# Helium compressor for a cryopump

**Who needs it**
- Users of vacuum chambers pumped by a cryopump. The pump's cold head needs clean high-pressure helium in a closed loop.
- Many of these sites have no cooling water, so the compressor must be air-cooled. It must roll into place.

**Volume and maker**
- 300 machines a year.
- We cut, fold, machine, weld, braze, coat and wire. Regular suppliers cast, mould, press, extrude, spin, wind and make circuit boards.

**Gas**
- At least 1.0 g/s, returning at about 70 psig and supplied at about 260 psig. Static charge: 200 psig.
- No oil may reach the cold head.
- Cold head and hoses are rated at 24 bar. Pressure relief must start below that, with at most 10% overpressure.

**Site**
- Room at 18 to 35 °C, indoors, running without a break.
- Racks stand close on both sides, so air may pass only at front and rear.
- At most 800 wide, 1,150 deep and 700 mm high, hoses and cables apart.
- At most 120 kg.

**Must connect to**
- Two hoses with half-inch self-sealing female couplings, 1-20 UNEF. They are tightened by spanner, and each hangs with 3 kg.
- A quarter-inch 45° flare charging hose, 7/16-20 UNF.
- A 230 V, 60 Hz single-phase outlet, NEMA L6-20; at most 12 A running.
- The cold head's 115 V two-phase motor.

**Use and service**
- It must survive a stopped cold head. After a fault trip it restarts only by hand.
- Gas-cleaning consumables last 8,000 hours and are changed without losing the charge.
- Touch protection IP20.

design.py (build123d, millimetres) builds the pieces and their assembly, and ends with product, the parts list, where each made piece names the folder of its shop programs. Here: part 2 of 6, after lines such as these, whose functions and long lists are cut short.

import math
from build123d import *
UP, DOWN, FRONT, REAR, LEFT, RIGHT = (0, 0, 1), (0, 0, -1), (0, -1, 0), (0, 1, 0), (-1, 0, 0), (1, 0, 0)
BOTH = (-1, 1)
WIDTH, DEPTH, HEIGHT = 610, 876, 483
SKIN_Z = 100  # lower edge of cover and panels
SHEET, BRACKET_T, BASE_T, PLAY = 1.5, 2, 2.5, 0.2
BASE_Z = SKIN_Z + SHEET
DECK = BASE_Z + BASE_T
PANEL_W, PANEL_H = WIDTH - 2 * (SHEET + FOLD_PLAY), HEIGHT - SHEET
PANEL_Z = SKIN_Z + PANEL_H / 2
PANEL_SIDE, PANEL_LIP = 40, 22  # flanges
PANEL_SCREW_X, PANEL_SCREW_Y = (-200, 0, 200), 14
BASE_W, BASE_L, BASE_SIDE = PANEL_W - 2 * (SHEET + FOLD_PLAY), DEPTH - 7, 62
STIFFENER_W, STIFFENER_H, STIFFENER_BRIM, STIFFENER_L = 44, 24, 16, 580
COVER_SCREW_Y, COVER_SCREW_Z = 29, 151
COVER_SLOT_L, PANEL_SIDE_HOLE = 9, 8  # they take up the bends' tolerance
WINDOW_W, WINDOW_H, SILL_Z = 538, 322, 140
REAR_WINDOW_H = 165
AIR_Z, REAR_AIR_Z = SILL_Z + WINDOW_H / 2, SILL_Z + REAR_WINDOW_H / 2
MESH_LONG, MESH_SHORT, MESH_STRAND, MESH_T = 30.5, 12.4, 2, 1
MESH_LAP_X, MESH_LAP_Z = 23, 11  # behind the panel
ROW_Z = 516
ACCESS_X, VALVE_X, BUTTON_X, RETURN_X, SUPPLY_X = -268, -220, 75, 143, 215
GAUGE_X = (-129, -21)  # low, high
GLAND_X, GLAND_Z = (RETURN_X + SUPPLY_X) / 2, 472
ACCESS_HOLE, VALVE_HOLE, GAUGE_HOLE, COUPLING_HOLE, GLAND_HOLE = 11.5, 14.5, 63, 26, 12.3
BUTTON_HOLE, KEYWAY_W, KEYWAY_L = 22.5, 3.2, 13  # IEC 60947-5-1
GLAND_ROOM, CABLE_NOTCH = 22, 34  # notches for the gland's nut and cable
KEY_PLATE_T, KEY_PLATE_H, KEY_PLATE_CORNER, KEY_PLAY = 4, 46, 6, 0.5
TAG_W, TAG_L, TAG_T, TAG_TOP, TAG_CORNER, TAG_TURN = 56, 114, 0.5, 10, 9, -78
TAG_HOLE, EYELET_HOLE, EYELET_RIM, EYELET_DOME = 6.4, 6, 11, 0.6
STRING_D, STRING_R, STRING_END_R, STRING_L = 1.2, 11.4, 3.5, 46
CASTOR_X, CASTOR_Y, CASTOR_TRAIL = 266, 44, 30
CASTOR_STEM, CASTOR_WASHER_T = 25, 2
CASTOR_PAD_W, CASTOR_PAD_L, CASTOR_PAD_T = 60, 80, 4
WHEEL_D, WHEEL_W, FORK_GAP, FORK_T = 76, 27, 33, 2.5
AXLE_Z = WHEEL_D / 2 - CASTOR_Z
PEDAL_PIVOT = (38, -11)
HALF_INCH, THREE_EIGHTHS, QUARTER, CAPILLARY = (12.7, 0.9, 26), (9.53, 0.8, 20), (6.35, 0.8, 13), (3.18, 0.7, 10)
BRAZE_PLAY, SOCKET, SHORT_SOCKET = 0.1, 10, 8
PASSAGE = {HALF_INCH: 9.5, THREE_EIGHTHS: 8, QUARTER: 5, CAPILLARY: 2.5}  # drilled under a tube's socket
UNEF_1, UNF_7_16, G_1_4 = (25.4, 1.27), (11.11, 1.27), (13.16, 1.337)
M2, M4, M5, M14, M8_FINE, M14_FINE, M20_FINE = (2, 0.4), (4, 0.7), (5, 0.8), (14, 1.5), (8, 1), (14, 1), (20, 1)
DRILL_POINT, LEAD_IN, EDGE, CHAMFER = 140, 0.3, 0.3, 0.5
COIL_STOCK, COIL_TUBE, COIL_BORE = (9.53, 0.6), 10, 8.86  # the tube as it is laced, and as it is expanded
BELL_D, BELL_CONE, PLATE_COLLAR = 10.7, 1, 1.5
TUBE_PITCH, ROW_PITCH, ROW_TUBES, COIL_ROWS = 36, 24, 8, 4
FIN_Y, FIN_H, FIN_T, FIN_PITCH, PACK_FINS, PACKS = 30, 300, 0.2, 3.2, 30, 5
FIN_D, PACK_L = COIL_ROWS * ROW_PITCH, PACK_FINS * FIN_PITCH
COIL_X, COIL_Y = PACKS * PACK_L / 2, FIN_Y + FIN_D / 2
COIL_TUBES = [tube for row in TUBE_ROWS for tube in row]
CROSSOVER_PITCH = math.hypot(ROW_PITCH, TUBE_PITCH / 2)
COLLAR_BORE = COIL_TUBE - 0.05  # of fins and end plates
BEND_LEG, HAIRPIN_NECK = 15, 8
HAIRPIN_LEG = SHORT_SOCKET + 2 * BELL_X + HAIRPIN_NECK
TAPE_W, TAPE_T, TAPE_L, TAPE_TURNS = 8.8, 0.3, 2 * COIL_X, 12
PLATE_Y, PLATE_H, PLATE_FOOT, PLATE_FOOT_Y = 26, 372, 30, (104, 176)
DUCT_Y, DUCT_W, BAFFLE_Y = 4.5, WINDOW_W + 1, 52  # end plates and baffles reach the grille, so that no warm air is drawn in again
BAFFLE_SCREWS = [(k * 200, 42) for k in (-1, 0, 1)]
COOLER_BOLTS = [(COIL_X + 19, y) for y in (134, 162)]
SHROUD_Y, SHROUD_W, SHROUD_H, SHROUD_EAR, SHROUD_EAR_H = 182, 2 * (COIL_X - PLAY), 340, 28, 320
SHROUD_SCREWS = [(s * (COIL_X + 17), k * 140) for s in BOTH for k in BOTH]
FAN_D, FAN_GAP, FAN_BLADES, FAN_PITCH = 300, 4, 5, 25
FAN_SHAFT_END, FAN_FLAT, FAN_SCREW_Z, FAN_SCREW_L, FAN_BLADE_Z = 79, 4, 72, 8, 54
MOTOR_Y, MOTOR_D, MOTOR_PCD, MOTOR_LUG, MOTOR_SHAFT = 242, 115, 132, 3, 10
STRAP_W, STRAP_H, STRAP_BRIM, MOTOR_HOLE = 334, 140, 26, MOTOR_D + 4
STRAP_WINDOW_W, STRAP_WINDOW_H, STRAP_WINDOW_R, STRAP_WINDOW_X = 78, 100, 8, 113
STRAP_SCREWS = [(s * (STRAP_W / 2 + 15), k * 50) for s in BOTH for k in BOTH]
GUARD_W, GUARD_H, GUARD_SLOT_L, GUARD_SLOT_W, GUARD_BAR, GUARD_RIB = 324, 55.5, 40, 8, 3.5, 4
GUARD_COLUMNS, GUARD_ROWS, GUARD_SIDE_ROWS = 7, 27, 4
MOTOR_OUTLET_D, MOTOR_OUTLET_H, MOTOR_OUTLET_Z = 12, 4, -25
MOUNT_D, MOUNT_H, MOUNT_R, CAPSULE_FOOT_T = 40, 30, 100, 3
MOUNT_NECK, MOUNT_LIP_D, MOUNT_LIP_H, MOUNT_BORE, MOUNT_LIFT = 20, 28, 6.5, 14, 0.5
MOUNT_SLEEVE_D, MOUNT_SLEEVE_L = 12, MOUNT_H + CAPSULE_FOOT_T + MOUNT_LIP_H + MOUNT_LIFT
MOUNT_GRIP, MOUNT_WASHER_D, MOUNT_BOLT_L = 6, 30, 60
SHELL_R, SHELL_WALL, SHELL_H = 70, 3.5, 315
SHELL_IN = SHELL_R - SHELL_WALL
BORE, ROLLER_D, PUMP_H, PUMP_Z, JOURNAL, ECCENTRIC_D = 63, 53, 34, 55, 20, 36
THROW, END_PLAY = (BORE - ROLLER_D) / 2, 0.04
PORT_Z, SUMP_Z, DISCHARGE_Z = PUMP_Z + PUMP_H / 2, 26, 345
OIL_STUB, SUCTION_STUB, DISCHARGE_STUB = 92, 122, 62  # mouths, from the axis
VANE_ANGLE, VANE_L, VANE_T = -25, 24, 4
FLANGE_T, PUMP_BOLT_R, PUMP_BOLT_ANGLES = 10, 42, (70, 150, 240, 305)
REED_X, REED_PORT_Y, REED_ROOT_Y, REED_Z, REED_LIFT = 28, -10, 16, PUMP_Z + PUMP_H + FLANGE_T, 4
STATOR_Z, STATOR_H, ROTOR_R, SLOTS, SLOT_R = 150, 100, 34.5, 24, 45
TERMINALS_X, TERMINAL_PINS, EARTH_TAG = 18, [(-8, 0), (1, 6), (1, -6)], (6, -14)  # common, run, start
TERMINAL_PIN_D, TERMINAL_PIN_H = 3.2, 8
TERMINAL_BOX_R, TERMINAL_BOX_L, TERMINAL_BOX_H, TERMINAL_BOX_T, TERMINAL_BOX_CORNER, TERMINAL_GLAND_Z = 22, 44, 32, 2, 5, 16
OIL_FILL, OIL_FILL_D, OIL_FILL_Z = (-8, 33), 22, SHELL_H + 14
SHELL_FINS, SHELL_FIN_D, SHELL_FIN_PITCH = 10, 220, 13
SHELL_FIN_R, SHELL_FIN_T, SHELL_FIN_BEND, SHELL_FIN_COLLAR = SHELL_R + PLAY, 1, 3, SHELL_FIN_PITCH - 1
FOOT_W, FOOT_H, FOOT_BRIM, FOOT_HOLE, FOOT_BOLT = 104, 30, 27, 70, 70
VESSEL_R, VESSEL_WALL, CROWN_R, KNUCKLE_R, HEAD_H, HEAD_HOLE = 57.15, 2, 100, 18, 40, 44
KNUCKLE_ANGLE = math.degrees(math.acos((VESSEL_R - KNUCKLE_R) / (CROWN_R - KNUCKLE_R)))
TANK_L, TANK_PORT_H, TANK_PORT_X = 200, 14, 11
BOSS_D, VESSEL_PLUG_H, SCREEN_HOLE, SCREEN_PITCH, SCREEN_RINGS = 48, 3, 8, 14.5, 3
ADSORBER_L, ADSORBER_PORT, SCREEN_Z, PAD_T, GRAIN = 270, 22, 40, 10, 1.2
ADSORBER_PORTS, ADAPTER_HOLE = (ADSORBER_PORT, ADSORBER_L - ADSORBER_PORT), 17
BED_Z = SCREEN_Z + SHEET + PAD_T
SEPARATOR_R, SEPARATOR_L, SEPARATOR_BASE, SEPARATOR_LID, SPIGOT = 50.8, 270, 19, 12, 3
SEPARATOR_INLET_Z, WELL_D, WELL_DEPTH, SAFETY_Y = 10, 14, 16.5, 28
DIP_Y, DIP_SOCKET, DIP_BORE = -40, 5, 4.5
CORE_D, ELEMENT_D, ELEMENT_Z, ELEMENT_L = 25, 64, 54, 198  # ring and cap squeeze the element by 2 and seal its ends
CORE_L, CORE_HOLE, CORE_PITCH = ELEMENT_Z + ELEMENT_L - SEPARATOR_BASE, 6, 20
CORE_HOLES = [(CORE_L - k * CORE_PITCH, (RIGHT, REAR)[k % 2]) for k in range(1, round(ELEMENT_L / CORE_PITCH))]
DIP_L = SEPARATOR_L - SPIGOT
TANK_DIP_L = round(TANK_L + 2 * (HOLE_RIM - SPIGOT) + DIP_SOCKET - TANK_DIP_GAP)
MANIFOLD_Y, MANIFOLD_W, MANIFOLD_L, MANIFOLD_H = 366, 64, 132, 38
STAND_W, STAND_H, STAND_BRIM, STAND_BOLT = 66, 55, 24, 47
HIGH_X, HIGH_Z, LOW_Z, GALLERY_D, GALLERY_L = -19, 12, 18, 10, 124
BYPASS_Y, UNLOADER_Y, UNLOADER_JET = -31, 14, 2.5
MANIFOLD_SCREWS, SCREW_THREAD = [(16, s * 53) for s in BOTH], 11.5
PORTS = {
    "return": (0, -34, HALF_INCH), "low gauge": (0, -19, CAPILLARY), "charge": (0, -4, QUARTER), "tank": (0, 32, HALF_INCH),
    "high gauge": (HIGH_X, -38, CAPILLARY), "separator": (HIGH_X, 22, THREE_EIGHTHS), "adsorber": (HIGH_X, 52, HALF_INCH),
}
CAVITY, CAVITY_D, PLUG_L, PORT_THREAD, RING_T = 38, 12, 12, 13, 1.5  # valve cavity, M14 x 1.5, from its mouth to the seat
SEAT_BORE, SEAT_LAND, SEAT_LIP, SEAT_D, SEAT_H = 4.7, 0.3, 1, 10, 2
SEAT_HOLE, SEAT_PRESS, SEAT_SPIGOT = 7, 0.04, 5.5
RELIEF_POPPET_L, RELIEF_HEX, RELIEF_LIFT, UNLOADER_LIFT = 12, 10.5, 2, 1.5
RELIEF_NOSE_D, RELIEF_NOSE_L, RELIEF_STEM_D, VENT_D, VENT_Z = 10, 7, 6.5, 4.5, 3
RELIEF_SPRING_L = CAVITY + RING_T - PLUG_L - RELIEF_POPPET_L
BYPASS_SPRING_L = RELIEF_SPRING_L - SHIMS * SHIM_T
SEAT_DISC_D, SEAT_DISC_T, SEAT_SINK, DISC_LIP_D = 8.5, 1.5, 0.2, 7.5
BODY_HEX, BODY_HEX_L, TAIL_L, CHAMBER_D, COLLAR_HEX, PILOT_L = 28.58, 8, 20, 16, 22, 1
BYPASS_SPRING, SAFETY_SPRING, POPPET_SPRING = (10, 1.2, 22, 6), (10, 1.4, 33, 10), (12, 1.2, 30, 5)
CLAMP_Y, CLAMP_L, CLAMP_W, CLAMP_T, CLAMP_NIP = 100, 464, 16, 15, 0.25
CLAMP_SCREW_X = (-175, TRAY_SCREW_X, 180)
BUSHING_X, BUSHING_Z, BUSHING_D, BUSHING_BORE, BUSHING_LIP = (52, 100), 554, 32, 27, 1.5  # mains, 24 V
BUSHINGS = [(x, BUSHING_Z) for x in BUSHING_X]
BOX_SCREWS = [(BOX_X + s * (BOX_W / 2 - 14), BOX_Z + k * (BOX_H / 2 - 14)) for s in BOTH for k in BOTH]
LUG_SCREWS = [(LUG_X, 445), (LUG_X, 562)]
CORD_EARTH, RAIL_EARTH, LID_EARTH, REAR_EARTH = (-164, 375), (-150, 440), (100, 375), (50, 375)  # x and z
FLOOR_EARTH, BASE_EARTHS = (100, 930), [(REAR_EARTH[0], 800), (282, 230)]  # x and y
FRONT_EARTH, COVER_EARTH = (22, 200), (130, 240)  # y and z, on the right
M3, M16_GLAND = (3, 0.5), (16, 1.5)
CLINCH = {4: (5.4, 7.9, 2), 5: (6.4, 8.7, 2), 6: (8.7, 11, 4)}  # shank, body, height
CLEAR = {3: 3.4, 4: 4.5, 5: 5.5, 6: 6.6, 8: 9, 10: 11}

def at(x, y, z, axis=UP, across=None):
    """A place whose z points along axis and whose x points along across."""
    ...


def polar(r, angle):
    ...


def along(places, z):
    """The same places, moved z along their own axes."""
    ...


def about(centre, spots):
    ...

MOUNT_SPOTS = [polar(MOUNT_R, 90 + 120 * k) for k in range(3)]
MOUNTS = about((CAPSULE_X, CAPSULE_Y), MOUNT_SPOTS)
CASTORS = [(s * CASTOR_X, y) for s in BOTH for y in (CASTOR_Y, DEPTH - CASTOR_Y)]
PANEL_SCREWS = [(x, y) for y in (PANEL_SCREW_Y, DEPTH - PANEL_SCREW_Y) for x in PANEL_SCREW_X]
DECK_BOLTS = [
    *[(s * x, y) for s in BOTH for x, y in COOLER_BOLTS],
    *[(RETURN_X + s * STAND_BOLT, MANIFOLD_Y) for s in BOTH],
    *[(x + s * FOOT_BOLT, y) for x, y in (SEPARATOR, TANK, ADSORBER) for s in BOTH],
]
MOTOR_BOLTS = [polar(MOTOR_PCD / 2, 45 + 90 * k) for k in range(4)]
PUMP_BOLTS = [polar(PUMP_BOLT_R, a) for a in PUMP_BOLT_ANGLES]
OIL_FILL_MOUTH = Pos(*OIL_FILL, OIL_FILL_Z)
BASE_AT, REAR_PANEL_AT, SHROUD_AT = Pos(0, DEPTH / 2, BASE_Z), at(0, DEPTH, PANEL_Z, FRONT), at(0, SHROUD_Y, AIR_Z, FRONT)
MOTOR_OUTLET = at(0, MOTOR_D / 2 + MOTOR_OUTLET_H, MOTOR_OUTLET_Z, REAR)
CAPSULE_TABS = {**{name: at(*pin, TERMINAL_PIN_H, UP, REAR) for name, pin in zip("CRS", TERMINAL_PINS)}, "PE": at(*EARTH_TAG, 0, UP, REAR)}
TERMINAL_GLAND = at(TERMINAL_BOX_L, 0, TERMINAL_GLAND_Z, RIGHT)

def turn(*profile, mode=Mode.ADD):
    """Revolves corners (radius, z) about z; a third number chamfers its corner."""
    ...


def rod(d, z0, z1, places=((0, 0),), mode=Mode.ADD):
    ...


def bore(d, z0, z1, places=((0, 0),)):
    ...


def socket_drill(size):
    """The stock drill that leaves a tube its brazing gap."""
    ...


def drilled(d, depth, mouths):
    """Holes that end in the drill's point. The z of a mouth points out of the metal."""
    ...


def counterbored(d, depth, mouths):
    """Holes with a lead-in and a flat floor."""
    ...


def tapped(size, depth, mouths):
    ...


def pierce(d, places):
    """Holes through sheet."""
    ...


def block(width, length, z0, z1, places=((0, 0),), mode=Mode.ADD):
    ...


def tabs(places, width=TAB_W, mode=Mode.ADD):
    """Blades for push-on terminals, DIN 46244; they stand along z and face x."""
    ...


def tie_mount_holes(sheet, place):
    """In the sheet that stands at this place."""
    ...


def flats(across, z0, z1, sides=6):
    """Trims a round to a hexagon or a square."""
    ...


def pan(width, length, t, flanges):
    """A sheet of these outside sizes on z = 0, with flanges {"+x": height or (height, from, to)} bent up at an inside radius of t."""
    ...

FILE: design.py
def fold(path, t, length, plane=Plane.XZ):
    """Sheet folded at right angles along a middle line, at an inside radius of t, half its length to each side of the plane."""
    corners = [Vector(p) for p in path]
    ways = [(b - a).normalized() for a, b in zip(corners, corners[1:])]
    normals = [Vector(-w.Y, w.X) * (t / 2) for w in ways]
    shifts = [normals[0], *(a + b for a, b in zip(normals, normals[1:])), normals[-1]]
    hands = [round(a.cross(b).Z) for a, b in zip(ways, ways[1:])]
    with BuildSketch(plane) as section:
        with BuildLine():
            for s in BOTH:
                FilletPolyline(*(p + shift * s for p, shift in zip(corners, shifts)), radius=[t * (1.5 - s * hand / 2) for hand in hands])
            for k in (0, -1):
                Line(corners[k] - shifts[k], corners[k] + shifts[k])
        make_face()
    extrude(section.sketch, length / 2, both=True)


def hat(width, height, brim, length):
    """A hat section along y, standing on z = 0."""
    x, low, high = (width - BRACKET_T) / 2, BRACKET_T / 2, height - BRACKET_T / 2
    fold([(-width / 2 - brim, low), (-x, low), (-x, high), (x, high), (x, low), (width / 2 + brim, low)], BRACKET_T, length)


def ring(outside, inside, height):
    with BuildPart() as part:
        rod(outside, 0, height)
        if inside:
            bore(inside, 0, height)
    return part.part


def coil_spring(size, fitted):
    return ring(size[0], size[0] - 2 * size[1], fitted)


def straights(corners, radius):
    """Start, end and direction of each straight run, where bends of this radius round the corners."""
    spots = [Vector(p) for p in corners]
    ways = [(b - a).normalized() for a, b in zip(spots, spots[1:])]
    cuts = [0, *(radius * math.tan(math.radians(a.get_angle(b)) / 2) for a, b in zip(ways, ways[1:])), 0]
    return [(a + way * start, b - way * end, way) for a, b, way, start, end in zip(spots, spots[1:], ways, cuts, cuts[1:])]


def bent_tube(route, size):
    """A tube along a route, with its origin at the route's start."""
    d, wall, radius = size
    runs = straights([Vector(p) - Vector(route[0]) for p in route], radius)
    with BuildPart() as tube:
        with BuildLine() as path:
            Line(*runs[0][:2])
            for (_, before, way), (start, end, _) in zip(runs, runs[1:]):
                TangentArc(before, start, tangent=way)
                Line(start, end)
        with BuildSketch(Plane((0, 0, 0), z_dir=runs[0][2])):
            Circle(d / 2)
            Circle(d / 2 - wall, mode=Mode.SUBTRACT)
        sweep(path=path.wire())
    return tube.part


def u_tube(d, wall, leg, pitch=TUBE_PITCH):
    """Two legs along z, one pitch apart in y, joined by a half turn."""
    with BuildPart() as tube:
        rod(d, 0, leg, [(0, 0), (0, pitch)])
        bore(d - 2 * wall, 0, leg, [(0, 0), (0, pitch)])
        with BuildSketch(Plane.XY.offset(leg)):
            Circle(d / 2)
            Circle(d / 2 - wall, mode=Mode.SUBTRACT)
        revolve(axis=Axis((0, pitch / 2, leg), LEFT), revolution_arc=180)
    return tube.part


# Cabinet


def make_base():
    with BuildPart() as base:
        pan(BASE_W, BASE_L, BASE_T, {"-x": BASE_SIDE, "+x": BASE_SIDE})
        with Locations((0, -DEPTH / 2)):
            pierce(CLINCH[6][0], DECK_BOLTS + PANEL_SCREWS)
            pierce(CLEAR[10], CASTORS)
            pierce(CLEAR[8], MOUNTS)
            pierce(M5[0], BASE_EARTHS)
        pierce(CLINCH[6][0], [at(s * BASE_W / 2, k * (DEPTH / 2 - COVER_SCREW_Y), COVER_SCREW_Z - BASE_Z, RIGHT) for s in BOTH for k in BOTH])
        tie_mount_holes("Base", BASE_AT)
    return base.part


def make_stiffener():
    with BuildPart() as stiffener:
        hat(STIFFENER_W, STIFFENER_H, STIFFENER_BRIM, STIFFENER_L)
    return stiffener.part


def make_castor_pad():
    """Doubles the base round a castor's stem; it starts behind the panel's lip."""
    with BuildPart() as pad:
        with BuildSketch():
            with Locations((0, PANEL_LIP + 1 - CASTOR_Y)):
                RectangleRounded(CASTOR_PAD_W, CASTOR_PAD_L, CASTOR_PAD_T, align=(Align.CENTER, Align.MIN))
        extrude(amount=CASTOR_PAD_T)
        pierce(CLEAR[10], [(0, 0)])
    return pad.part


def make_cover():
    x, z = (WIDTH - SHEET) / 2, HEIGHT - SHEET / 2
    with BuildPart() as cover:
        fold([(-x, 0), (-x, z), (x, z), (x, 0)], SHEET, DEPTH)
        with BuildSketch(Plane.YZ):
            with Locations((0, COVER_SCREW_Z - SKIN_Z)), GridLocations(DEPTH - 2 * COVER_SCREW_Y, 0, 2, 1):
                SlotOverall(COVER_SLOT_L, CLEAR[6], rotation=90)
        extrude(amount=WIDTH, both=True, mode=Mode.SUBTRACT)
        pierce(M5[0], [at(x, COVER_EARTH[0] - DEPTH / 2, COVER_EARTH[1] - SKIN_Z, RIGHT)])
    return cover.part


def end_panel(up):
    """The flanged blank of both end panels; up is the way along y in which its top lies."""
    pan(PANEL_W, PANEL_H, SHEET, {"-x": PANEL_SIDE, "+x": PANEL_SIDE, "-y": PANEL_LIP, "+y": PANEL_LIP})
    pierce(CLEAR[6], [at(x, -up * PANEL_H / 2, PANEL_SCREW_Y, REAR) for x in PANEL_SCREW_X])
    pierce(PANEL_SIDE_HOLE, [at(s * PANEL_W / 2, up * (COVER_SCREW_Z - PANEL_Z), COVER_SCREW_Y, RIGHT) for s in BOTH])


def make_front_panel():
    row = PANEL_Z - ROW_Z
    with BuildPart() as panel:
        end_panel(-1)
        block(WINDOW_W, WINDOW_H, 0, SHEET, [(0, PANEL_Z - AIR_Z)], Mode.SUBTRACT)
        pierce(ACCESS_HOLE, [(ACCESS_X, row)])
        pierce(VALVE_HOLE, [(VALVE_X, row)])
        pierce(GAUGE_HOLE, [(x, row) for x in GAUGE_X])
        pierce(BUTTON_HOLE, [(BUTTON_X, row)])
        block(KEYWAY_W, KEYWAY_L, 0, SHEET, [(BUTTON_X, row - KEYWAY_L / 2)], Mode.SUBTRACT)  # keeps the button from turning
        pierce(COUPLING_HOLE, [(RETURN_X, row), (SUPPLY_X, row)])
        pierce(GLAND_HOLE, [(GLAND_X, PANEL_Z - GLAND_Z)])
        pierce(M5[0], [at(PANEL_W / 2, PANEL_Z - FRONT_EARTH[1], FRONT_EARTH[0], RIGHT)])
    return panel.part


def make_key_plate():
    """Behind the front panel, its twelve-point holes hold the hexagons of both couplings against the spanner."""
    pitch = SUPPLY_X - RETURN_X
    with BuildPart() as plate:
        with BuildSketch():
            RectangleRounded(pitch + KEY_PLATE_H, KEY_PLATE_H, KEY_PLATE_CORNER)
            with GridLocations(pitch, 0, 2, 1):
                for angle in (0, 30):
                    RegularPolygon((BODY_HEX + KEY_PLAY) / 2, 6, major_radius=False, rotation=angle, mode=Mode.SUBTRACT)
        extrude(amount=KEY_PLATE_T)
    return plate.part


def make_rear_panel():
    with BuildPart() as panel:
        end_panel(1)
        with Locations((0, -PANEL_Z)):
            block(WINDOW_W, REAR_WINDOW_H, 0, SHEET, [(0, REAR_AIR_Z)], Mode.SUBTRACT)
            pierce(CLINCH[5][0], BOX_SCREWS + LUG_SCREWS)
            pierce(BUSHING_D + 0.5, BUSHINGS)
            pierce(M5[0], [REAR_EARTH])
        tie_mount_holes("Rear panel", REAR_PANEL_AT)
    return panel.part


def diamond():
    """Corners of one opening of the mesh."""
    share = 1 - MESH_STRAND * math.hypot(MESH_LONG, MESH_SHORT) / (MESH_LONG * MESH_SHORT)
    a, b = share * MESH_LONG / 2, share * MESH_SHORT / 2
    return [(a, 0), (0, b), (-a, 0), (0, -b)]


def mesh_spots(window_h):
    columns, rows = round(WINDOW_W / MESH_LONG), round(window_h / MESH_SHORT)
    return [(i * MESH_LONG / 2, j * MESH_SHORT / 2) for j in range(-rows, rows + 1) for i in range(-columns, columns + 1) if (i + j) % 2 == 0]


def grille_outline(window_h, notched=False):
    x, y = WINDOW_W / 2 + MESH_LAP_X, window_h / 2 + MESH_LAP_Z
    left, right, low = GLAND_X - GLAND_ROOM / 2, GLAND_X + GLAND_ROOM / 2, window_h / 2 + MESH_T
    notch = [(right, y), (right, low), (left, low), (left, y)]
    return [(-x, -y), (x, -y), (x, y), *notch * notched, (-x, y)]


FRONT_MESH = [(x, y) for x, y in mesh_spots(WINDOW_H) if y < WINDOW_H / 2 or abs(x - GLAND_X) > (GLAND_ROOM + MESH_LONG) / 2]
REAR_MESH = mesh_spots(REAR_WINDOW_H)


def grille(outline, spots):
    opening = Wire.make_polygon(diamond())
    with BuildPart() as mesh:
        extrude(Face(Wire.make_polygon(outline), [Pos(*spot) * opening for spot in spots]), MESH_T, dir=UP, clean=False)
    return mesh.part


def make_front_grille():
    return grille(grille_outline(WINDOW_H, notched=True), FRONT_MESH)


def make_rear_grille():
    return grille(grille_outline(REAR_WINDOW_H), REAR_MESH)


def make_tag():
    with BuildPart() as tag:
        with BuildSketch() as card:
            with Locations((0, TAG_TOP - TAG_L / 2)):
                Rectangle(TAG_W, TAG_L)
            chamfer(card.vertices().group_by(Axis.Y)[-1], TAG_CORNER)
            Circle(TAG_HOLE / 2, mode=Mode.SUBTRACT)
        extrude(amount=TAG_T)
    return tag.part


def make_tag_eyelet():
    r, rim = EYELET_HOLE / 2, EYELET_RIM / 2
    flange = [(TAG_HOLE / 2, 0), (rim, 0), (rim - EYELET_DOME, -EYELET_DOME), (r + EYELET_DOME, -EYELET_DOME), (r, 0)]
    with BuildPart() as eyelet:
        turn(*flange, *[(x, TAG_T - z) for x, z in reversed(flange)])
    return eyelet.part


def make_tag_string():
    """A loop round the valve's packing nut, hanging toward -y."""
    low = (0, STRING_END_R - STRING_L)
    angle = math.degrees(math.asin((STRING_R - STRING_END_R) / -low[1]))
    with BuildPart() as string:
        with BuildLine() as loop:
            top = CenterArc((0, 0), STRING_R, -angle, 180 + 2 * angle)
            end = CenterArc(low, STRING_END_R, 180 + angle, 180 - 2 * angle)
            Line(top @ 1, end @ 0)
            Line(end @ 1, top @ 0)
        with BuildSketch(Plane(top @ 0, z_dir=top % 0)):
            Circle(STRING_D / 2)
        sweep(path=loop.wire())
    return string.part


# Castors: the head seats at z = 0 and the wheel trails toward +x

AXLE_AT = at(CASTOR_TRAIL, 0, AXLE_Z, FRONT)


def make_castor_head():
    with BuildPart() as head:
        turn((0, CASTOR_STEM), (5, CASTOR_STEM, 1), (5, 0), (20, 0), (22, -2), (22, -5), (6, -5), (6, -7.9), (8.5, -7.9), (8.5, -10), (0, -10))
    return head.part


def make_castor_fork(braked=False):
    top, outside = -5.2, FORK_GAP / 2 + FORK_T
    with BuildPart() as fork:
        with BuildSketch(Plane.XZ):
            nose = [(46, -22), (44, top - 3)] if braked else [(44, -22), (44, -16)]
            Polygon((-16, top), (-14, -18), (CASTOR_TRAIL - 8, AXLE_Z - 7), (CASTOR_TRAIL + 10, AXLE_Z), *nose, (28, top), align=None)
            with Locations((CASTOR_TRAIL, AXLE_Z)):
                Circle(11)
        extrude(amount=outside, both=True)
        with BuildSketch(Plane.XZ):  # room for the wheel and the pedal
            hood = [(27, 0), (50, 0)] if braked else [(50, -23)]
            Polygon((-20, -BASE_Z), (-20, top - FORK_T), (27, top - FORK_T), *hood, (50, -BASE_Z), align=None)
        extrude(amount=FORK_GAP / 2, both=True, mode=Mode.SUBTRACT)
        rod(44, top - FORK_T, top)
        bore(12.2, top - FORK_T, top)
        rod(8, -outside, outside + 9, [AXLE_AT])
        with BuildSketch(*(Plane(AXLE_AT).offset(z) for z in (-outside - 6, outside))):  # the axle's head and nut
            RegularPolygon(6.5, 6, major_radius=False)
        extrude(amount=6)
        if braked:
            rod(5, -outside, outside, [at(PEDAL_PIVOT[0], 0, PEDAL_PIVOT[1], FRONT)])
    return fork.part


def make_castor_wheel():
    r, w, hub = WHEEL_D / 2, WHEEL_W / 2, FORK_GAP / 2 - 0.2
    with BuildPart() as wheel:
        half = [(4.1, hub), (10, hub), (10, w - 5), (26, w - 5), (28, w), (r, w)]
        turn(*half, *[(x, -z) for x, z in reversed(half)])
        fillet(wheel.edges().filter_by(GeomType.CIRCLE).group_by(SortBy.RADIUS)[-1], 3)
    return wheel.part


def make_brake_pedal():
    """Trodden down, with its shoe on the tread."""
    with BuildPart() as pedal:
        with BuildSketch(Plane.XZ):
            Polygon((32, -6), (32, -16), (46, -20), (50, -27.1), (56, -21), (56, -11), (50, -6), align=None)
            with Locations(PEDAL_PIVOT):
                Circle(2.6, mode=Mode.SUBTRACT)
        extrude(amount=FORK_GAP / 2 - 0.3, both=True)
        with BuildSketch(Plane.XZ):  # stepped tread plate
            Polygon((54, -15), (54, -23), (70, -41), (92, -62), (101, -62), (102, -57), (95, -57), (75, -35), (73, -29), (60, -15), align=None)
        extrude(amount=FORK_GAP / 2 + FORK_T, both=True)
    return pedal.part


# Cooler and fan


def make_fin_pack():
    with BuildPart() as pack:
        block(FIN_D, FIN_H, 0, PACK_L)
        with BuildSketch(*(Plane.XY.offset(k * FIN_PITCH + FIN_T) for k in range(PACK_FINS))):
            Rectangle(FIN_D + 2, FIN_H - 2 * FIN_T)
            with Locations(*COIL_TUBES):
                Circle(COLLAR_BORE / 2 + FIN_T, mode=Mode.SUBTRACT)
        extrude(amount=FIN_PITCH - FIN_T, mode=Mode.SUBTRACT)
        bore(COLLAR_BORE, 0, PACK_L, COIL_TUBES)
    return pack.part


def hairpin_blank():
    return u_tube(*COIL_STOCK, HAIRPIN_LEG)


def make_hairpin():
    """Once it is laced, a mandrel expands its legs into the collars of fins and end plates, and bells their mouths."""
    stock, end = COIL_STOCK[0] / 2, HAIRPIN_LEG - HAIRPIN_NECK
    heights = (0, SHORT_SOCKET, SHORT_SOCKET + BELL_CONE, end, end + BELL_CONE, HAIRPIN_LEG)
    outside, inside = ([(r, z) for k, r in enumerate(radii) for z in heights[2 * k:2 * k + 2]]
                       for radii in ((BELL_D / 2, COIL_TUBE / 2, stock), (socket_drill(THREE_EIGHTHS) / 2, COIL_BORE / 2, stock - COIL_STOCK[1])))
    blank = hairpin_blank()
    with BuildPart() as leg:
        turn(*outside, *reversed(inside))
    with BuildPart() as hairpin:
        add(blank)
        split(bisect_by=Plane.XY.offset(HAIRPIN_LEG))
        with Locations((0, 0), (0, TUBE_PITCH)):
            add(leg.part)
    return hairpin.part


def make_turbulator():
    pitch = TAPE_L / TAPE_TURNS
    with BuildPart() as tape:
        with Locations(*[(0, 0, k * pitch) for k in range(TAPE_TURNS)]):
            add(Solid.extrude_linear_with_rotation(Face.make_rect(TAPE_W, TAPE_T), (0, 0, 0), (0, 0, pitch), 360))
    return tape.part


def make_return_bend():
    return u_tube(*THREE_EIGHTHS[:2], BEND_LEG)


def make_crossover_bend():
    return u_tube(*THREE_EIGHTHS[:2], BEND_LEG, CROSSOVER_PITCH)


PLATE_MIDDLE = ((PLATE_Y + SHROUD_Y) / 2, DECK + PLATE_H / 2)
PLATE_TUBES = about((COIL_Y - PLATE_MIDDLE[0], AIR_Z - PLATE_MIDDLE[1]), COIL_TUBES)


def plain_end_plate():
    middle, depth = PLATE_MIDDLE[0], SHROUD_Y - PLATE_Y
    front, side = (SHEET - depth) / 2, (DUCT_W + SHEET) / 2 - COIL_X
    with BuildPart() as plate:
        pan(depth, PLATE_H, SHEET, {"-x": side / 2, "+x": SHROUD_EAR, "-y": (PLATE_FOOT, *(y - middle for y in PLATE_FOOT_Y))})
        fold([(front, side / 2), (front, side), (DUCT_Y - middle, side)], SHEET, PLATE_H - 2 * SHEET, Plane.XZ.offset(-SHEET))  # side of the duct
        with Locations(-Vector(PLATE_MIDDLE)):
            pierce(CLEAR[6], [at(y, DECK, x - COIL_X, REAR) for x, y in COOLER_BOLTS])
            pierce(CLINCH[5][0], [at(SHROUD_Y, AIR_Z + z, x - COIL_X, RIGHT) for x, z in SHROUD_SCREWS if x > 0])
    return plate.part


def make_right_end_plate():
    """The tubes are expanded into its drawn collars."""
    plain = plain_end_plate()
    with BuildPart() as plate:
        add(plain)
        rod(COLLAR_BORE + SHEET, 0, SHEET + PLATE_COLLAR, PLATE_TUBES)
        pierce(COLLAR_BORE, PLATE_TUBES)
    return plate.part


def make_left_end_plate():
    right = make_right_end_plate()
    with BuildPart() as plate:
        mirror(right, Plane.XY)
    return plate.part

def make_shroud():
    """Its back lies on z = 0; its lips close the gaps above and below the fins."""
    y, lip, z = (SHROUD_H - SHEET) / 2, FIN_H / 2 + 0.5, SHROUD_Y - COIL_Y + FIN_D / 2 + SHEET
    with BuildPart() as shroud:
        fold([(-lip, z), (-y, z), (-y, -SHEET / 2), (y, -SHEET / 2), (y, z), (lip, z)], SHEET, SHROUD_W, Plane.YZ)
        block(2 * (COIL_X + SHROUD_EAR), SHROUD_EAR_H, -SHEET, 0)
        pierce(FAN_D + 2 * FAN_GAP, [(0, 0)])
        pierce(CLEAR[5], SHROUD_SCREWS)
        pierce(CLINCH[5][0], STRAP_SCREWS)
        pierce(CLINCH[5][0], [at(x, y, SHROUD_Y - CLAMP_Y, REAR) for x in CLAMP_SCREW_X])
        pierce(CLINCH[5][0], [at(u, s * y, SHROUD_Y - v, REAR) for s in BOTH for u, v in BAFFLE_SCREWS])
        tie_mount_holes("Shroud", SHROUD_AT)
    return shroud.part


def make_air_baffle():
    """Roof or floor of the duct, from its front edge."""
    reach, from_front = PLATE_Y - DUCT_Y - 1, (Align.CENTER, Align.MIN)
    with BuildPart() as baffle:
        with BuildSketch():
            Rectangle(WINDOW_W, reach, align=from_front)
            Rectangle(SHROUD_W, BAFFLE_Y - DUCT_Y, align=from_front)
            with Locations((GLAND_X, 0)):
                SlotOverall(2 * CABLE_NOTCH, GLAND_ROOM, rotation=90, mode=Mode.SUBTRACT)  # the cable rises clear of its edge
        extrude(amount=SHEET)
        pierce(CLEAR[5], about((0, -DUCT_Y), BAFFLE_SCREWS))
    return baffle.part


def make_motor_strap():
    height = MOTOR_Y - SHROUD_Y - SHEET
    with BuildPart() as strap:
        hat(STRAP_W, height, STRAP_BRIM, STRAP_H)
        pierce(CLEAR[5], STRAP_SCREWS)
        with BuildSketch(Plane.XY.offset(height)):
            Circle(MOTOR_HOLE / 2)
            with Locations(*MOTOR_BOLTS):
                Circle(CLEAR[5] / 2)
            with GridLocations(2 * STRAP_WINDOW_X, 0, 2, 1):  # air windows
                RectangleRounded(STRAP_WINDOW_W, STRAP_WINDOW_H, STRAP_WINDOW_R)
        extrude(amount=-BRACKET_T, mode=Mode.SUBTRACT)
    return strap.part


def make_fan_guard():
    """A slotted pan that lies inside the strap, open toward the shroud."""
    pitches = (GUARD_SLOT_L + GUARD_RIB, GUARD_SLOT_W + GUARD_BAR)
    spots = [place.position for place in GridLocations(*pitches, GUARD_COLUMNS, GUARD_ROWS)]
    round_motor = [p for p in spots if max(abs(p.X), abs(p.Y)) > MOTOR_PCD / 2]
    with BuildPart() as guard:
        pan(GUARD_W, GUARD_W, SHEET, dict.fromkeys(("-x", "+x", "-y", "+y"), GUARD_H))
        pierce(MOTOR_HOLE, [(0, 0)])
        pierce(CLEAR[5], MOTOR_BOLTS)
        block(GUARD_SLOT_L, GUARD_SLOT_W, 0, SHEET, round_motor, Mode.SUBTRACT)
        for sides in (Plane.XZ, Plane.YZ):
            with BuildSketch(sides):
                with Locations((0, GUARD_H / 2 + SHEET)), GridLocations(*pitches, GUARD_COLUMNS, GUARD_SIDE_ROWS):
                    Rectangle(GUARD_SLOT_L, GUARD_SLOT_W)
            extrude(amount=GUARD_W, both=True, mode=Mode.SUBTRACT)
    return guard.part


def make_fan_motor():
    with BuildPart() as motor:
        rod(MOTOR_D, -50, 28)
        fillet(motor.edges().filter_by(GeomType.CIRCLE), 8)
        rod(30, -56, 34)  # bearing seats
        rod(MOTOR_OUTLET_D, -2 * MOTOR_OUTLET_H, 0, [MOTOR_OUTLET])  # grips the motor's own cable
        with BuildSketch():
            Circle(MOTOR_D / 2 + 2)
            with PolarLocations(MOTOR_PCD / 2 - 6, 4, start_angle=45):
                RectangleRounded(28, 16, 5)
        extrude(amount=-MOTOR_LUG)
        pierce(6.5, MOTOR_BOLTS)
        bore(MOTOR_SHAFT + 0.1, -44, 34)
    return motor.part


def make_fan_shaft():
    with BuildPart() as shaft:
        rod(MOTOR_SHAFT, -44, FAN_SHAFT_END)
        chamfer(shaft.edges().sort_by(Axis.Z)[-1], 0.6)
        block(MOTOR_SHAFT, MOTOR_SHAFT, FAN_BLADE_Z - 2, FAN_SHAFT_END, [(FAN_FLAT + MOTOR_SHAFT / 2, 0)], Mode.SUBTRACT)
    return shaft.part


def make_fan():
    with BuildPart() as fan:
        with BuildSketch(*(Plane(Pos(0, 0, FAN_BLADE_Z) * Rot(0, 0, k * 360 / FAN_BLADES) * Rot(FAN_PITCH, 0, 0)) for k in range(FAN_BLADES))) as blade:
            Polygon((38, -17), (FAN_D / 2, -64), (FAN_D / 2, 64), (38, 17), align=None)
            fillet(blade.vertices().group_by(Axis.X)[-1], 28)
        extrude(amount=0.6, both=True)
        rod(FAN_D - 1, 0, 100, mode=Mode.INTERSECT)
        rod(96, 42, 66)
        bore(93, 42, 64.5)
        rod(22, FAN_BLADE_Z, FAN_SHAFT_END)
        bore(MOTOR_SHAFT + 0.04, FAN_BLADE_Z, FAN_SHAFT_END)
        bore(6, 0, 12, [at(0, 0, FAN_SCREW_Z, RIGHT)])
    return fan.part


# Capsule. The pump's parts have the vane on +x.


def make_capsule_shell():
    d = HALF_INCH[0]
    elbow_route = [(-20, 0, SHELL_H - 2), (-20, 0, DISCHARGE_Z), (-DISCHARGE_STUB, 0, DISCHARGE_Z)]
    socket = THREE_EIGHTHS[0] + BRAZE_PLAY
    elbow = Pos(elbow_route[0]) * bent_tube(elbow_route, (d, (d - socket) / 2, 20))
    oil, suction = [at(0, 0, z, LEFT) for z in (SUMP_Z, PORT_Z)], [at(0, 0, PORT_Z, RIGHT)]
    with BuildPart() as shell:
        with BuildSketch(Plane.XZ) as outside:
            Polygon((0, -6), (SHELL_R, -6), (SHELL_R, SHELL_H), (0, SHELL_H), align=None)
            fillet(outside.vertices().group_by(Axis.X)[-1], 24)
        revolve(axis=Axis.Z)
        with BuildSketch():  # three feet
            with PolarLocations(MOUNT_R / 2, 3, start_angle=90):
                SlotCenterToCenter(MOUNT_R, 40)
        extrude(amount=CAPSULE_FOOT_T)
        pierce(MOUNT_NECK, MOUNT_SPOTS)
        rod(OIL_FILL_D, SHELL_H, OIL_FILL_Z, [OIL_FILL])
        rod(d, 0, OIL_STUB, oil)
        rod(d, 0, SUCTION_STUB, suction)
        with BuildSketch(Plane.XZ) as inside:
            Polygon((0, SHELL_WALL - 6), (SHELL_IN, SHELL_WALL - 6), (SHELL_IN, SHELL_H - SHELL_WALL), (0, SHELL_H - SHELL_WALL), align=None)
            fillet(inside.vertices().group_by(Axis.X)[-1], 24 - SHELL_WALL)
        revolve(axis=Axis.Z, mode=Mode.SUBTRACT)
        bore(socket, 0, OIL_STUB, oil)
        bore(d - 2 * HALF_INCH[1], 0, SUCTION_STUB, suction)
        bore(d - 1, -5, 5, elbow_route[:1])
        tapped(M14, PORT_THREAD, [OIL_FILL_MOUTH])  # M14 x 1.5: the oil is poured in here, and runs past the stator to the sump
        add(elbow)
        with Locations((TERMINALS_X, 0, SHELL_H)):
            rod(TERMINAL_PIN_D, 0, TERMINAL_PIN_H, TERMINAL_PINS)  # sealed in glass
            tabs(CAPSULE_TABS.values())
    return shell.part


def terminal_box_prism(inset, z0, z1, mode=Mode.ADD):
    """Round about the pins, and square at the gland's end."""
    r = TERMINAL_BOX_R - inset
    with BuildSketch(Plane.XY.offset(z0)) as outline:
        Circle(r)
        Rectangle(TERMINAL_BOX_L - inset, 2 * r, align=(Align.MIN, Align.CENTER))
        fillet(outline.vertices().group_by(Axis.X)[-1], TERMINAL_BOX_CORNER - inset)
    extrude(outline.sketch, z1 - z0, mode=mode)


def make_terminal_box():
    with BuildPart() as box:
        terminal_box_prism(0, 0, TERMINAL_BOX_H)
        terminal_box_prism(TERMINAL_BOX_T, TERMINAL_BOX_T, TERMINAL_BOX_H, Mode.SUBTRACT)
        pierce(2 * (TERMINAL_BOX_R - 2 * TERMINAL_BOX_T), [(0, 0)])
        pierce(M16_GLAND[0] + PLAY, [TERMINAL_GLAND])
    return box.part


def make_terminal_cover():
    with BuildPart() as cover:
        terminal_box_prism(0, TERMINAL_BOX_H, TERMINAL_BOX_H + TERMINAL_BOX_T)
        fillet(cover.edges().group_by(Axis.Z)[-1], TERMINAL_BOX_T / 2)
        terminal_box_prism(TERMINAL_BOX_T, TERMINAL_BOX_H - 2 * TERMINAL_BOX_T, TERMINAL_BOX_H)  # its lip clips into the box
        terminal_box_prism(2 * TERMINAL_BOX_T, 0, TERMINAL_BOX_H, Mode.SUBTRACT)
    return cover.part


def slot_sketch():
    with BuildSketch(Plane.XY.offset(STATOR_Z)) as slots:
        with PolarLocations(SLOT_R, SLOTS):
            Rectangle(16, 5.5)
    return slots.sketch


def make_stator():
    with BuildPart() as stator:
        with BuildSketch(Plane.XY.offset(STATOR_Z)):
            Circle(SHELL_IN)
            Rectangle(2 * SHELL_IN - 9, 2 * SHELL_IN - 9, mode=Mode.INTERSECT)  # gas rises and oil falls past the flats
            Circle(ROTOR_R + 0.5, mode=Mode.SUBTRACT)
        extrude(amount=STATOR_H)
        extrude(slot_sketch(), STATOR_H, mode=Mode.SUBTRACT)
    return stator.part


def make_winding():
    with BuildPart() as winding:
        with BuildSketch(Plane.XZ):
            with Locations((SLOT_R + 3, STATOR_Z - 13), (SLOT_R + 3, STATOR_Z + STATOR_H + 13)):
                RectangleRounded(25, 26, 1)
        revolve(axis=Axis.Z)
        extrude(slot_sketch(), STATOR_H)
    return winding.part


def make_rotor():
    top = STATOR_Z + STATOR_H
    with BuildPart() as rotor:
        rod(2 * ROTOR_R, STATOR_Z, top)
        block(8, 30, STATOR_Z - 14, STATOR_Z, [(26, 0)])  # balance weights
        block(8, 30, top, top + 6, [(-26, 0)])
        bore(JOURNAL, STATOR_Z, top)
        bore(7, STATOR_Z, top, [polar(18, 45 + 90 * k) for k in range(4)])
    return rotor.part


def make_crankshaft():
    with BuildPart() as shaft:
        rod(JOURNAL, 30, STATOR_Z + STATOR_H)
        rod(ECCENTRIC_D, PUMP_Z, PUMP_Z + PUMP_H - 0.2, [(-THROW, 0)])
        bore(8, 30, 135)  # oil rises through the shaft to the three journals
        bore(3, 0, ECCENTRIC_D, [at(0, 0, z, LEFT) for z in (PUMP_Z - 6, PORT_Z, REED_Z)])
    return shaft.part


def make_roller():
    return ring(ROLLER_D - 0.06, ECCENTRIC_D + 0.06, PUMP_H - END_PLAY)


def make_vane():
    with BuildPart() as vane:
        block(VANE_L - VANE_T / 2, VANE_T, 0, PUMP_H - END_PLAY, [(VANE_L / 2 + VANE_T / 4, 0)])
        rod(VANE_T, 0, PUMP_H - END_PLAY, [(VANE_T / 2, 0)])
    return vane.part


def make_pump_cylinder():
    top = PUMP_Z + PUMP_H
    with BuildPart() as cylinder:
        rod(2 * SHELL_IN, PUMP_Z, top)
        bore(BORE, PUMP_Z, top)
        block(58, VANE_T + 0.06, PUMP_Z, top, [(29, 0)], Mode.SUBTRACT)
        for d, start, angle in ((11, 43, 0), (11, 0, -VANE_ANGLE), (4, 0, 180 - VANE_ANGLE)):  # spring pocket, suction, oil injection
            bore(d, start, SHELL_R, [Rot(0, 0, angle) * at(0, 0, PORT_Z, RIGHT)])
        bore(6, PUMP_Z, top, PUMP_BOLTS)
        bore(11, PUMP_Z, top, [polar(58, a) for a in (60, 100, 140, 175, 240, 280, 320)])  # oil falls to the sump
    return cylinder.part


def make_upper_bearing():
    low = PUMP_Z + PUMP_H
    with BuildPart() as bearing:
        turn((0, low), (50, low), (50, REED_Z), (18, REED_Z), (15, STATOR_Z - 5), (0, STATOR_Z - 5))
        bore(JOURNAL + 0.06, low, STATOR_Z)
        bore(6, low, REED_Z, PUMP_BOLTS)
        bore(8, low, REED_Z, [(REED_X, REED_PORT_Y)])
    return bearing.part


def make_lower_bearing():
    with BuildPart() as bearing:
        turn((0, 33), (16, 33), (18, PUMP_Z - FLANGE_T), (50, PUMP_Z - FLANGE_T), (50, PUMP_Z), (0, PUMP_Z))
        bore(JOURNAL + 0.06, 33, PUMP_Z)
        bore(6, 33, PUMP_Z, PUMP_BOLTS)
    return bearing.part


def make_reed():
    with BuildPart() as reed:
        with BuildSketch(Plane.XY.offset(REED_Z)):
            with Locations((REED_X, REED_PORT_Y)):
                Circle(6)
                Rectangle(8, REED_ROOT_Y + 10 - REED_PORT_Y, align=(Align.CENTER, Align.MIN))
        extrude(amount=0.4)
    return reed.part


def make_reed_stop():
    tip, low = REED_PORT_Y - 6, REED_Z + 0.4
    rise = (REED_ROOT_Y - tip) * math.tan(math.radians(REED_LIFT))
    with BuildPart() as stop:
        with BuildSketch(Plane.YZ.offset(REED_X)):
            underside = [(tip, low + rise), (REED_ROOT_Y, low), (REED_ROOT_Y + 10, low)]
            Polygon(*underside, *[(y, z + 2) for y, z in reversed(underside)], align=None)
        extrude(amount=5, both=True)
    return stop.part


def make_shell_fin():
    r, t, bend, collar = SHELL_FIN_R, SHELL_FIN_T, SHELL_FIN_BEND, SHELL_FIN_COLLAR
    with BuildPart() as fin:
        with BuildSketch(Plane.XZ):
            with BuildLine():
                FilletPolyline((SHELL_FIN_D / 2, 0), (r, 0), (r, collar), radius=bend + t)
                FilletPolyline((SHELL_FIN_D / 2, t), (r + t, t), (r + t, collar), radius=bend)
                Line((r, collar), (r + t, collar))
                Line((SHELL_FIN_D / 2, 0), (SHELL_FIN_D / 2, t))
            make_face()
        revolve(axis=Axis.Z)
    return fin.part


def make_mount_rubber():
    """A grommet in the capsule's foot. Its sleeve stops the foot after 1 mm sideways, and the washer after half a millimetre of lift."""
    r, neck, lip, hole, grip = (d / 2 for d in (MOUNT_D, MOUNT_NECK, MOUNT_LIP_D, MOUNT_BORE, MOUNT_SLEEVE_D))
    foot = MOUNT_H + CAPSULE_FOOT_T
    with BuildPart() as rubber:
        turn((grip, 0), (r, 0), (r, MOUNT_H, 2), (neck, MOUNT_H), (neck, foot), (lip, foot), (lip, foot + MOUNT_LIP_H, 3),
             (hole, foot + MOUNT_LIP_H), (hole, MOUNT_GRIP), (grip, MOUNT_GRIP))
    return rubber.part


# Vessels


def make_vessel_foot():
    with BuildPart() as foot:
        hat(FOOT_W, FOOT_H, FOOT_BRIM, FOOT_W + 6)
        pierce(FOOT_HOLE, [(0, 0, FOOT_H)])
        pierce(CLEAR[6], [(s * FOOT_BOLT, 0) for s in BOTH])
    return foot.part


def make_vessel_head():
    """Torispherical, with its rim on z = 0."""
    angle, centre = KNUCKLE_ANGLE, Vector(0, HEAD_H - CROWN_R)
    knuckle = centre + Vector(polar(CROWN_R - KNUCKLE_R, angle))
    with BuildPart() as head:
        with BuildSketch(Plane.XZ):
            with BuildLine():
                for wall in (0, VESSEL_WALL):
                    Line((VESSEL_R - wall, 0), (VESSEL_R - wall, knuckle.Y))
                    CenterArc(knuckle, KNUCKLE_R - wall, 0, angle)
                    CenterArc(centre, CROWN_R - wall, angle, 90 - angle)
                Line((VESSEL_R, 0), (VESSEL_R - VESSEL_WALL, 0))
                Line((0, HEAD_H), (0, HEAD_H - VESSEL_WALL))
            make_face()
        revolve(axis=Axis.Z)
        bore(HEAD_HOLE, 0, HEAD_H + 1)
    return head.part


def head_boss(height):
    """Its spigot centres it in the hole of a head; the weld runs round its collar."""
    r = HEAD_HOLE / 2
    turn((0, -SPIGOT), (r - 0.1, -SPIGOT, CHAMFER), (r - 0.1, 0), (BOSS_D / 2, 0), (BOSS_D / 2, height, 1), (0, height))


def make_vessel_plug():
    with BuildPart() as plug:
        head_boss(VESSEL_PLUG_H)
    return plug.part


TANK_MOUTHS = [Pos(s * TANK_PORT_X, 0, TANK_PORT_H) for s in BOTH]
TANK_DIP_MOUTH = at(-TANK_PORT_X, 0, -SPIGOT, DOWN)


def make_tank_port():
    with BuildPart() as boss:
        head_boss(TANK_PORT_H)
        counterbored(socket_drill(HALF_INCH), SOCKET, TANK_MOUTHS)
        drilled(GALLERY_D, TANK_PORT_H + SPIGOT, TANK_MOUTHS)
        counterbored(socket_drill(HALF_INCH), DIP_SOCKET, [TANK_DIP_MOUTH])
    return boss.part


def make_tank_dip_tube():
    """The capsule draws from the tank's floor, so that no oil stays there."""
    return ring(HALF_INCH[0], HALF_INCH[0] - 2 * HALF_INCH[1], TANK_DIP_L)


def make_tank_shell():
    return ring(2 * VESSEL_R, 2 * (VESSEL_R - VESSEL_WALL), TANK_L)


def make_adsorber_shell():
    with BuildPart() as shell:
        rod(2 * VESSEL_R, 0, ADSORBER_L)
        bore(2 * (VESSEL_R - VESSEL_WALL), 0, ADSORBER_L)
        bore(ADAPTER_HOLE, 0, VESSEL_R + 1, [at(0, 0, z, FRONT) for z in ADSORBER_PORTS])
    return shell.part


def make_adsorber_screen():
    with BuildPart() as screen:
        rod(2 * (VESSEL_R - VESSEL_WALL) - PLAY, 0, SHEET)
        pierce(SCREEN_HOLE, [(0, 0)])
        for n in range(1, SCREEN_RINGS + 1):
            pierce(SCREEN_HOLE, PolarLocations(n * SCREEN_PITCH, 6 * n, rotate=False).locations)
    return screen.part


def make_dust_pad():
    return ring(2 * (VESSEL_R - VESSEL_WALL), 0, PAD_T)


def make_carbon_bed():
    return ring(2 * (VESSEL_R - VESSEL_WALL) - GRAIN, 0, ADSORBER_L - 2 * BED_Z)


def separator_end(thickness, way):
    """A flat end whose shoulder lies on z = 0 and whose spigot points that way along z."""
    r, back, tip = SEPARATOR_R - VESSEL_WALL - 0.15, -way * thickness, way * SPIGOT
    turn((0, back), (SEPARATOR_R, back, 1), (SEPARATOR_R, 0), (r, 0), (r, tip, CHAMFER), (0, tip))


INLET_MOUTH = at(-SEPARATOR_R, 0, SEPARATOR_INLET_Z - SEPARATOR_BASE, LEFT)
OUTLET_MOUTH, DRAIN_MOUTH, SAFETY_MOUTH = (Pos(0, y, SEPARATOR_LID) for y in (0, DIP_Y, SAFETY_Y))
DIP_MOUTH = at(0, DIP_Y, -SPIGOT, DOWN)


def make_separator_base():
    """Gas comes in from the side and rises into the element's core."""
    centre = [Pos(0, 0, SPIGOT)]
    with BuildPart() as base:
        separator_end(SEPARATOR_BASE, 1)
        counterbored(CORE_D + 0.25, SPIGOT, centre)
        drilled(WELL_D, WELL_DEPTH, centre)
        counterbored(socket_drill(THREE_EIGHTHS), SOCKET, [INLET_MOUTH])
        drilled(PASSAGE[THREE_EIGHTHS], SEPARATOR_R, [INLET_MOUTH])
    return base.part


def make_separator_top():
    with BuildPart() as top:
        separator_end(SEPARATOR_LID, -1)
        counterbored(socket_drill(THREE_EIGHTHS), SOCKET, [OUTLET_MOUTH])
        drilled(PASSAGE[THREE_EIGHTHS], SEPARATOR_LID + SPIGOT, [OUTLET_MOUTH])
        counterbored(socket_drill(QUARTER), SHORT_SOCKET, [DRAIN_MOUTH])
        counterbored(socket_drill(QUARTER), DIP_SOCKET, [DIP_MOUTH])
        drilled(DIP_BORE, SEPARATOR_LID, [DRAIN_MOUTH])
        tapped(G_1_4, SEPARATOR_LID + SPIGOT, [SAFETY_MOUTH])  # G1/4
    return top.part


def make_separator_shell():
    return ring(2 * SEPARATOR_R, 2 * (SEPARATOR_R - VESSEL_WALL), SEPARATOR_L)


def make_element_core():
    with BuildPart() as core:
        rod(CORE_D, 0, CORE_L)
        bore(CORE_D - 2 * VESSEL_WALL, 0, CORE_L)
        bore(CORE_HOLE, -CORE_D, CORE_D, [at(0, 0, z, way) for z, way in CORE_HOLES])
    return core.part


def make_element_ring():
    return ring(ELEMENT_D + 2, CORE_D + PLAY, BRACKET_T)


def make_element_cap():
    return ring(ELEMENT_D + 2, 0, BRACKET_T)


def make_filter_element():
    return ring(ELEMENT_D, CORE_D, ELEMENT_L)


def make_dip_tube():
    return ring(QUARTER[0], QUARTER[0] - 2 * QUARTER[1], DIP_L)


# Manifold and pressure valves

SEATS = [at(MANIFOLD_W / 2 - CAVITY, y, HIGH_Z, RIGHT) for y in (BYPASS_Y, UNLOADER_Y)]
HIGH_MOUTH, LOW_MOUTH = at(HIGH_X, -MANIFOLD_L / 2, HIGH_Z, FRONT), at(0, MANIFOLD_L / 2, LOW_Z, REAR)
CAVITY_MOUTHS = along(SEATS, CAVITY)
PORT_MOUTHS = [Pos(x, y, MANIFOLD_H) for x, y, _ in PORTS.values()]
SCREW_MOUTHS = [at(x, y, 0, DOWN) for x, y in MANIFOLD_SCREWS]


def make_manifold():
    """Bypass and unloading valves open from the high gallery into cavities that cross the low one."""
    with BuildPart() as manifold:
        block(MANIFOLD_W, MANIFOLD_L, 0, MANIFOLD_H)
        bore(GALLERY_D, -GALLERY_L, 0, [HIGH_MOUTH, LOW_MOUTH])
        tapped(M14, PORT_THREAD, [HIGH_MOUTH])  # M14 x 1.5, also the port for evacuating
        tapped(G_1_4, PORT_THREAD, [LOW_MOUTH])  # G1/4
        for mouth, (x, _, size) in zip(PORT_MOUTHS, PORTS.values()):
            counterbored(socket_drill(size), SOCKET, [mouth])
            drilled(PASSAGE[size], MANIFOLD_H - (HIGH_Z if x else LOW_Z), [mouth])
        tapped(M14, PORT_THREAD, CAVITY_MOUTHS)  # M14 x 1.5
        bore(CAVITY_D, -CAVITY - SEAT_H, 0, CAVITY_MOUTHS)
        bore(SEAT_HOLE, HIGH_X - MANIFOLD_W / 2, 0, CAVITY_MOUTHS)  # H7
        tapped(M5, SCREW_THREAD, SCREW_MOUTHS)
    return manifold.part


def make_manifold_stand():
    with BuildPart() as stand:
        hat(STAND_W, STAND_H, STAND_BRIM, MANIFOLD_L)
        pierce(CLEAR[5], [(*spot, STAND_H) for spot in MANIFOLD_SCREWS])
        pierce(CLEAR[6], [(s * STAND_BOLT, 0) for s in BOTH])
    return stand.part


def seat_lip(d, z):
    """Corners of a raised seat round a bore. Its narrow land fixes the area that the gas presses on."""
    land = d / 2 + SEAT_LAND
    return [(SEAT_D / 2, z - SEAT_LIP, EDGE), (land + SEAT_LIP, z - SEAT_LIP), (land, z), (0, z)]


def pressed_seat(d):
    r, end = (SEAT_HOLE + SEAT_PRESS) / 2, -SEAT_H - SEAT_SPIGOT
    with BuildPart() as seat:
        turn((0, end), (r, end, EDGE), (r, -SEAT_H), (SEAT_D / 2, -SEAT_H), *seat_lip(d, 0))
        bore(d, end, 0)
    return seat.part


def make_bypass_seat():
    return pressed_seat(SEAT_BORE)


def make_unloader_seat():
    return pressed_seat(UNLOADER_JET)


def make_relief_poppet():
    """Its rim lands on the seat's shoulder, so that the land sinks no further into the disc; a lip keeps the disc. Gas passes its hexagon."""
    nose, guide, stem = RELIEF_NOSE_D / 2, (CAVITY_D - PLAY) / 2, RELIEF_STEM_D / 2
    end = RELIEF_POPPET_L + RELIEF_SPRING_L - RELIEF_LIFT
    with BuildPart() as poppet:
        turn((0, -SEAT_LIP), (nose, -SEAT_LIP, EDGE), (nose, RELIEF_NOSE_L), (guide, RELIEF_NOSE_L, EDGE),
             (guide, RELIEF_POPPET_L, EDGE), (stem, RELIEF_POPPET_L), (stem, end, CHAMFER), (0, end))
        flats(RELIEF_HEX, RELIEF_NOSE_L, RELIEF_POPPET_L)
        bore(DISC_LIP_D, -SEAT_LIP, 0)
        bore(SEAT_DISC_D, -SEAT_SINK, SEAT_DISC_T - SEAT_SINK)
    return poppet.part


def make_seat_disc():
    return ring(SEAT_DISC_D, 0, SEAT_DISC_T)


def make_bypass_spring():  # 31 N on the seat: opens at 230 psi difference
    return coil_spring(BYPASS_SPRING, BYPASS_SPRING_L)
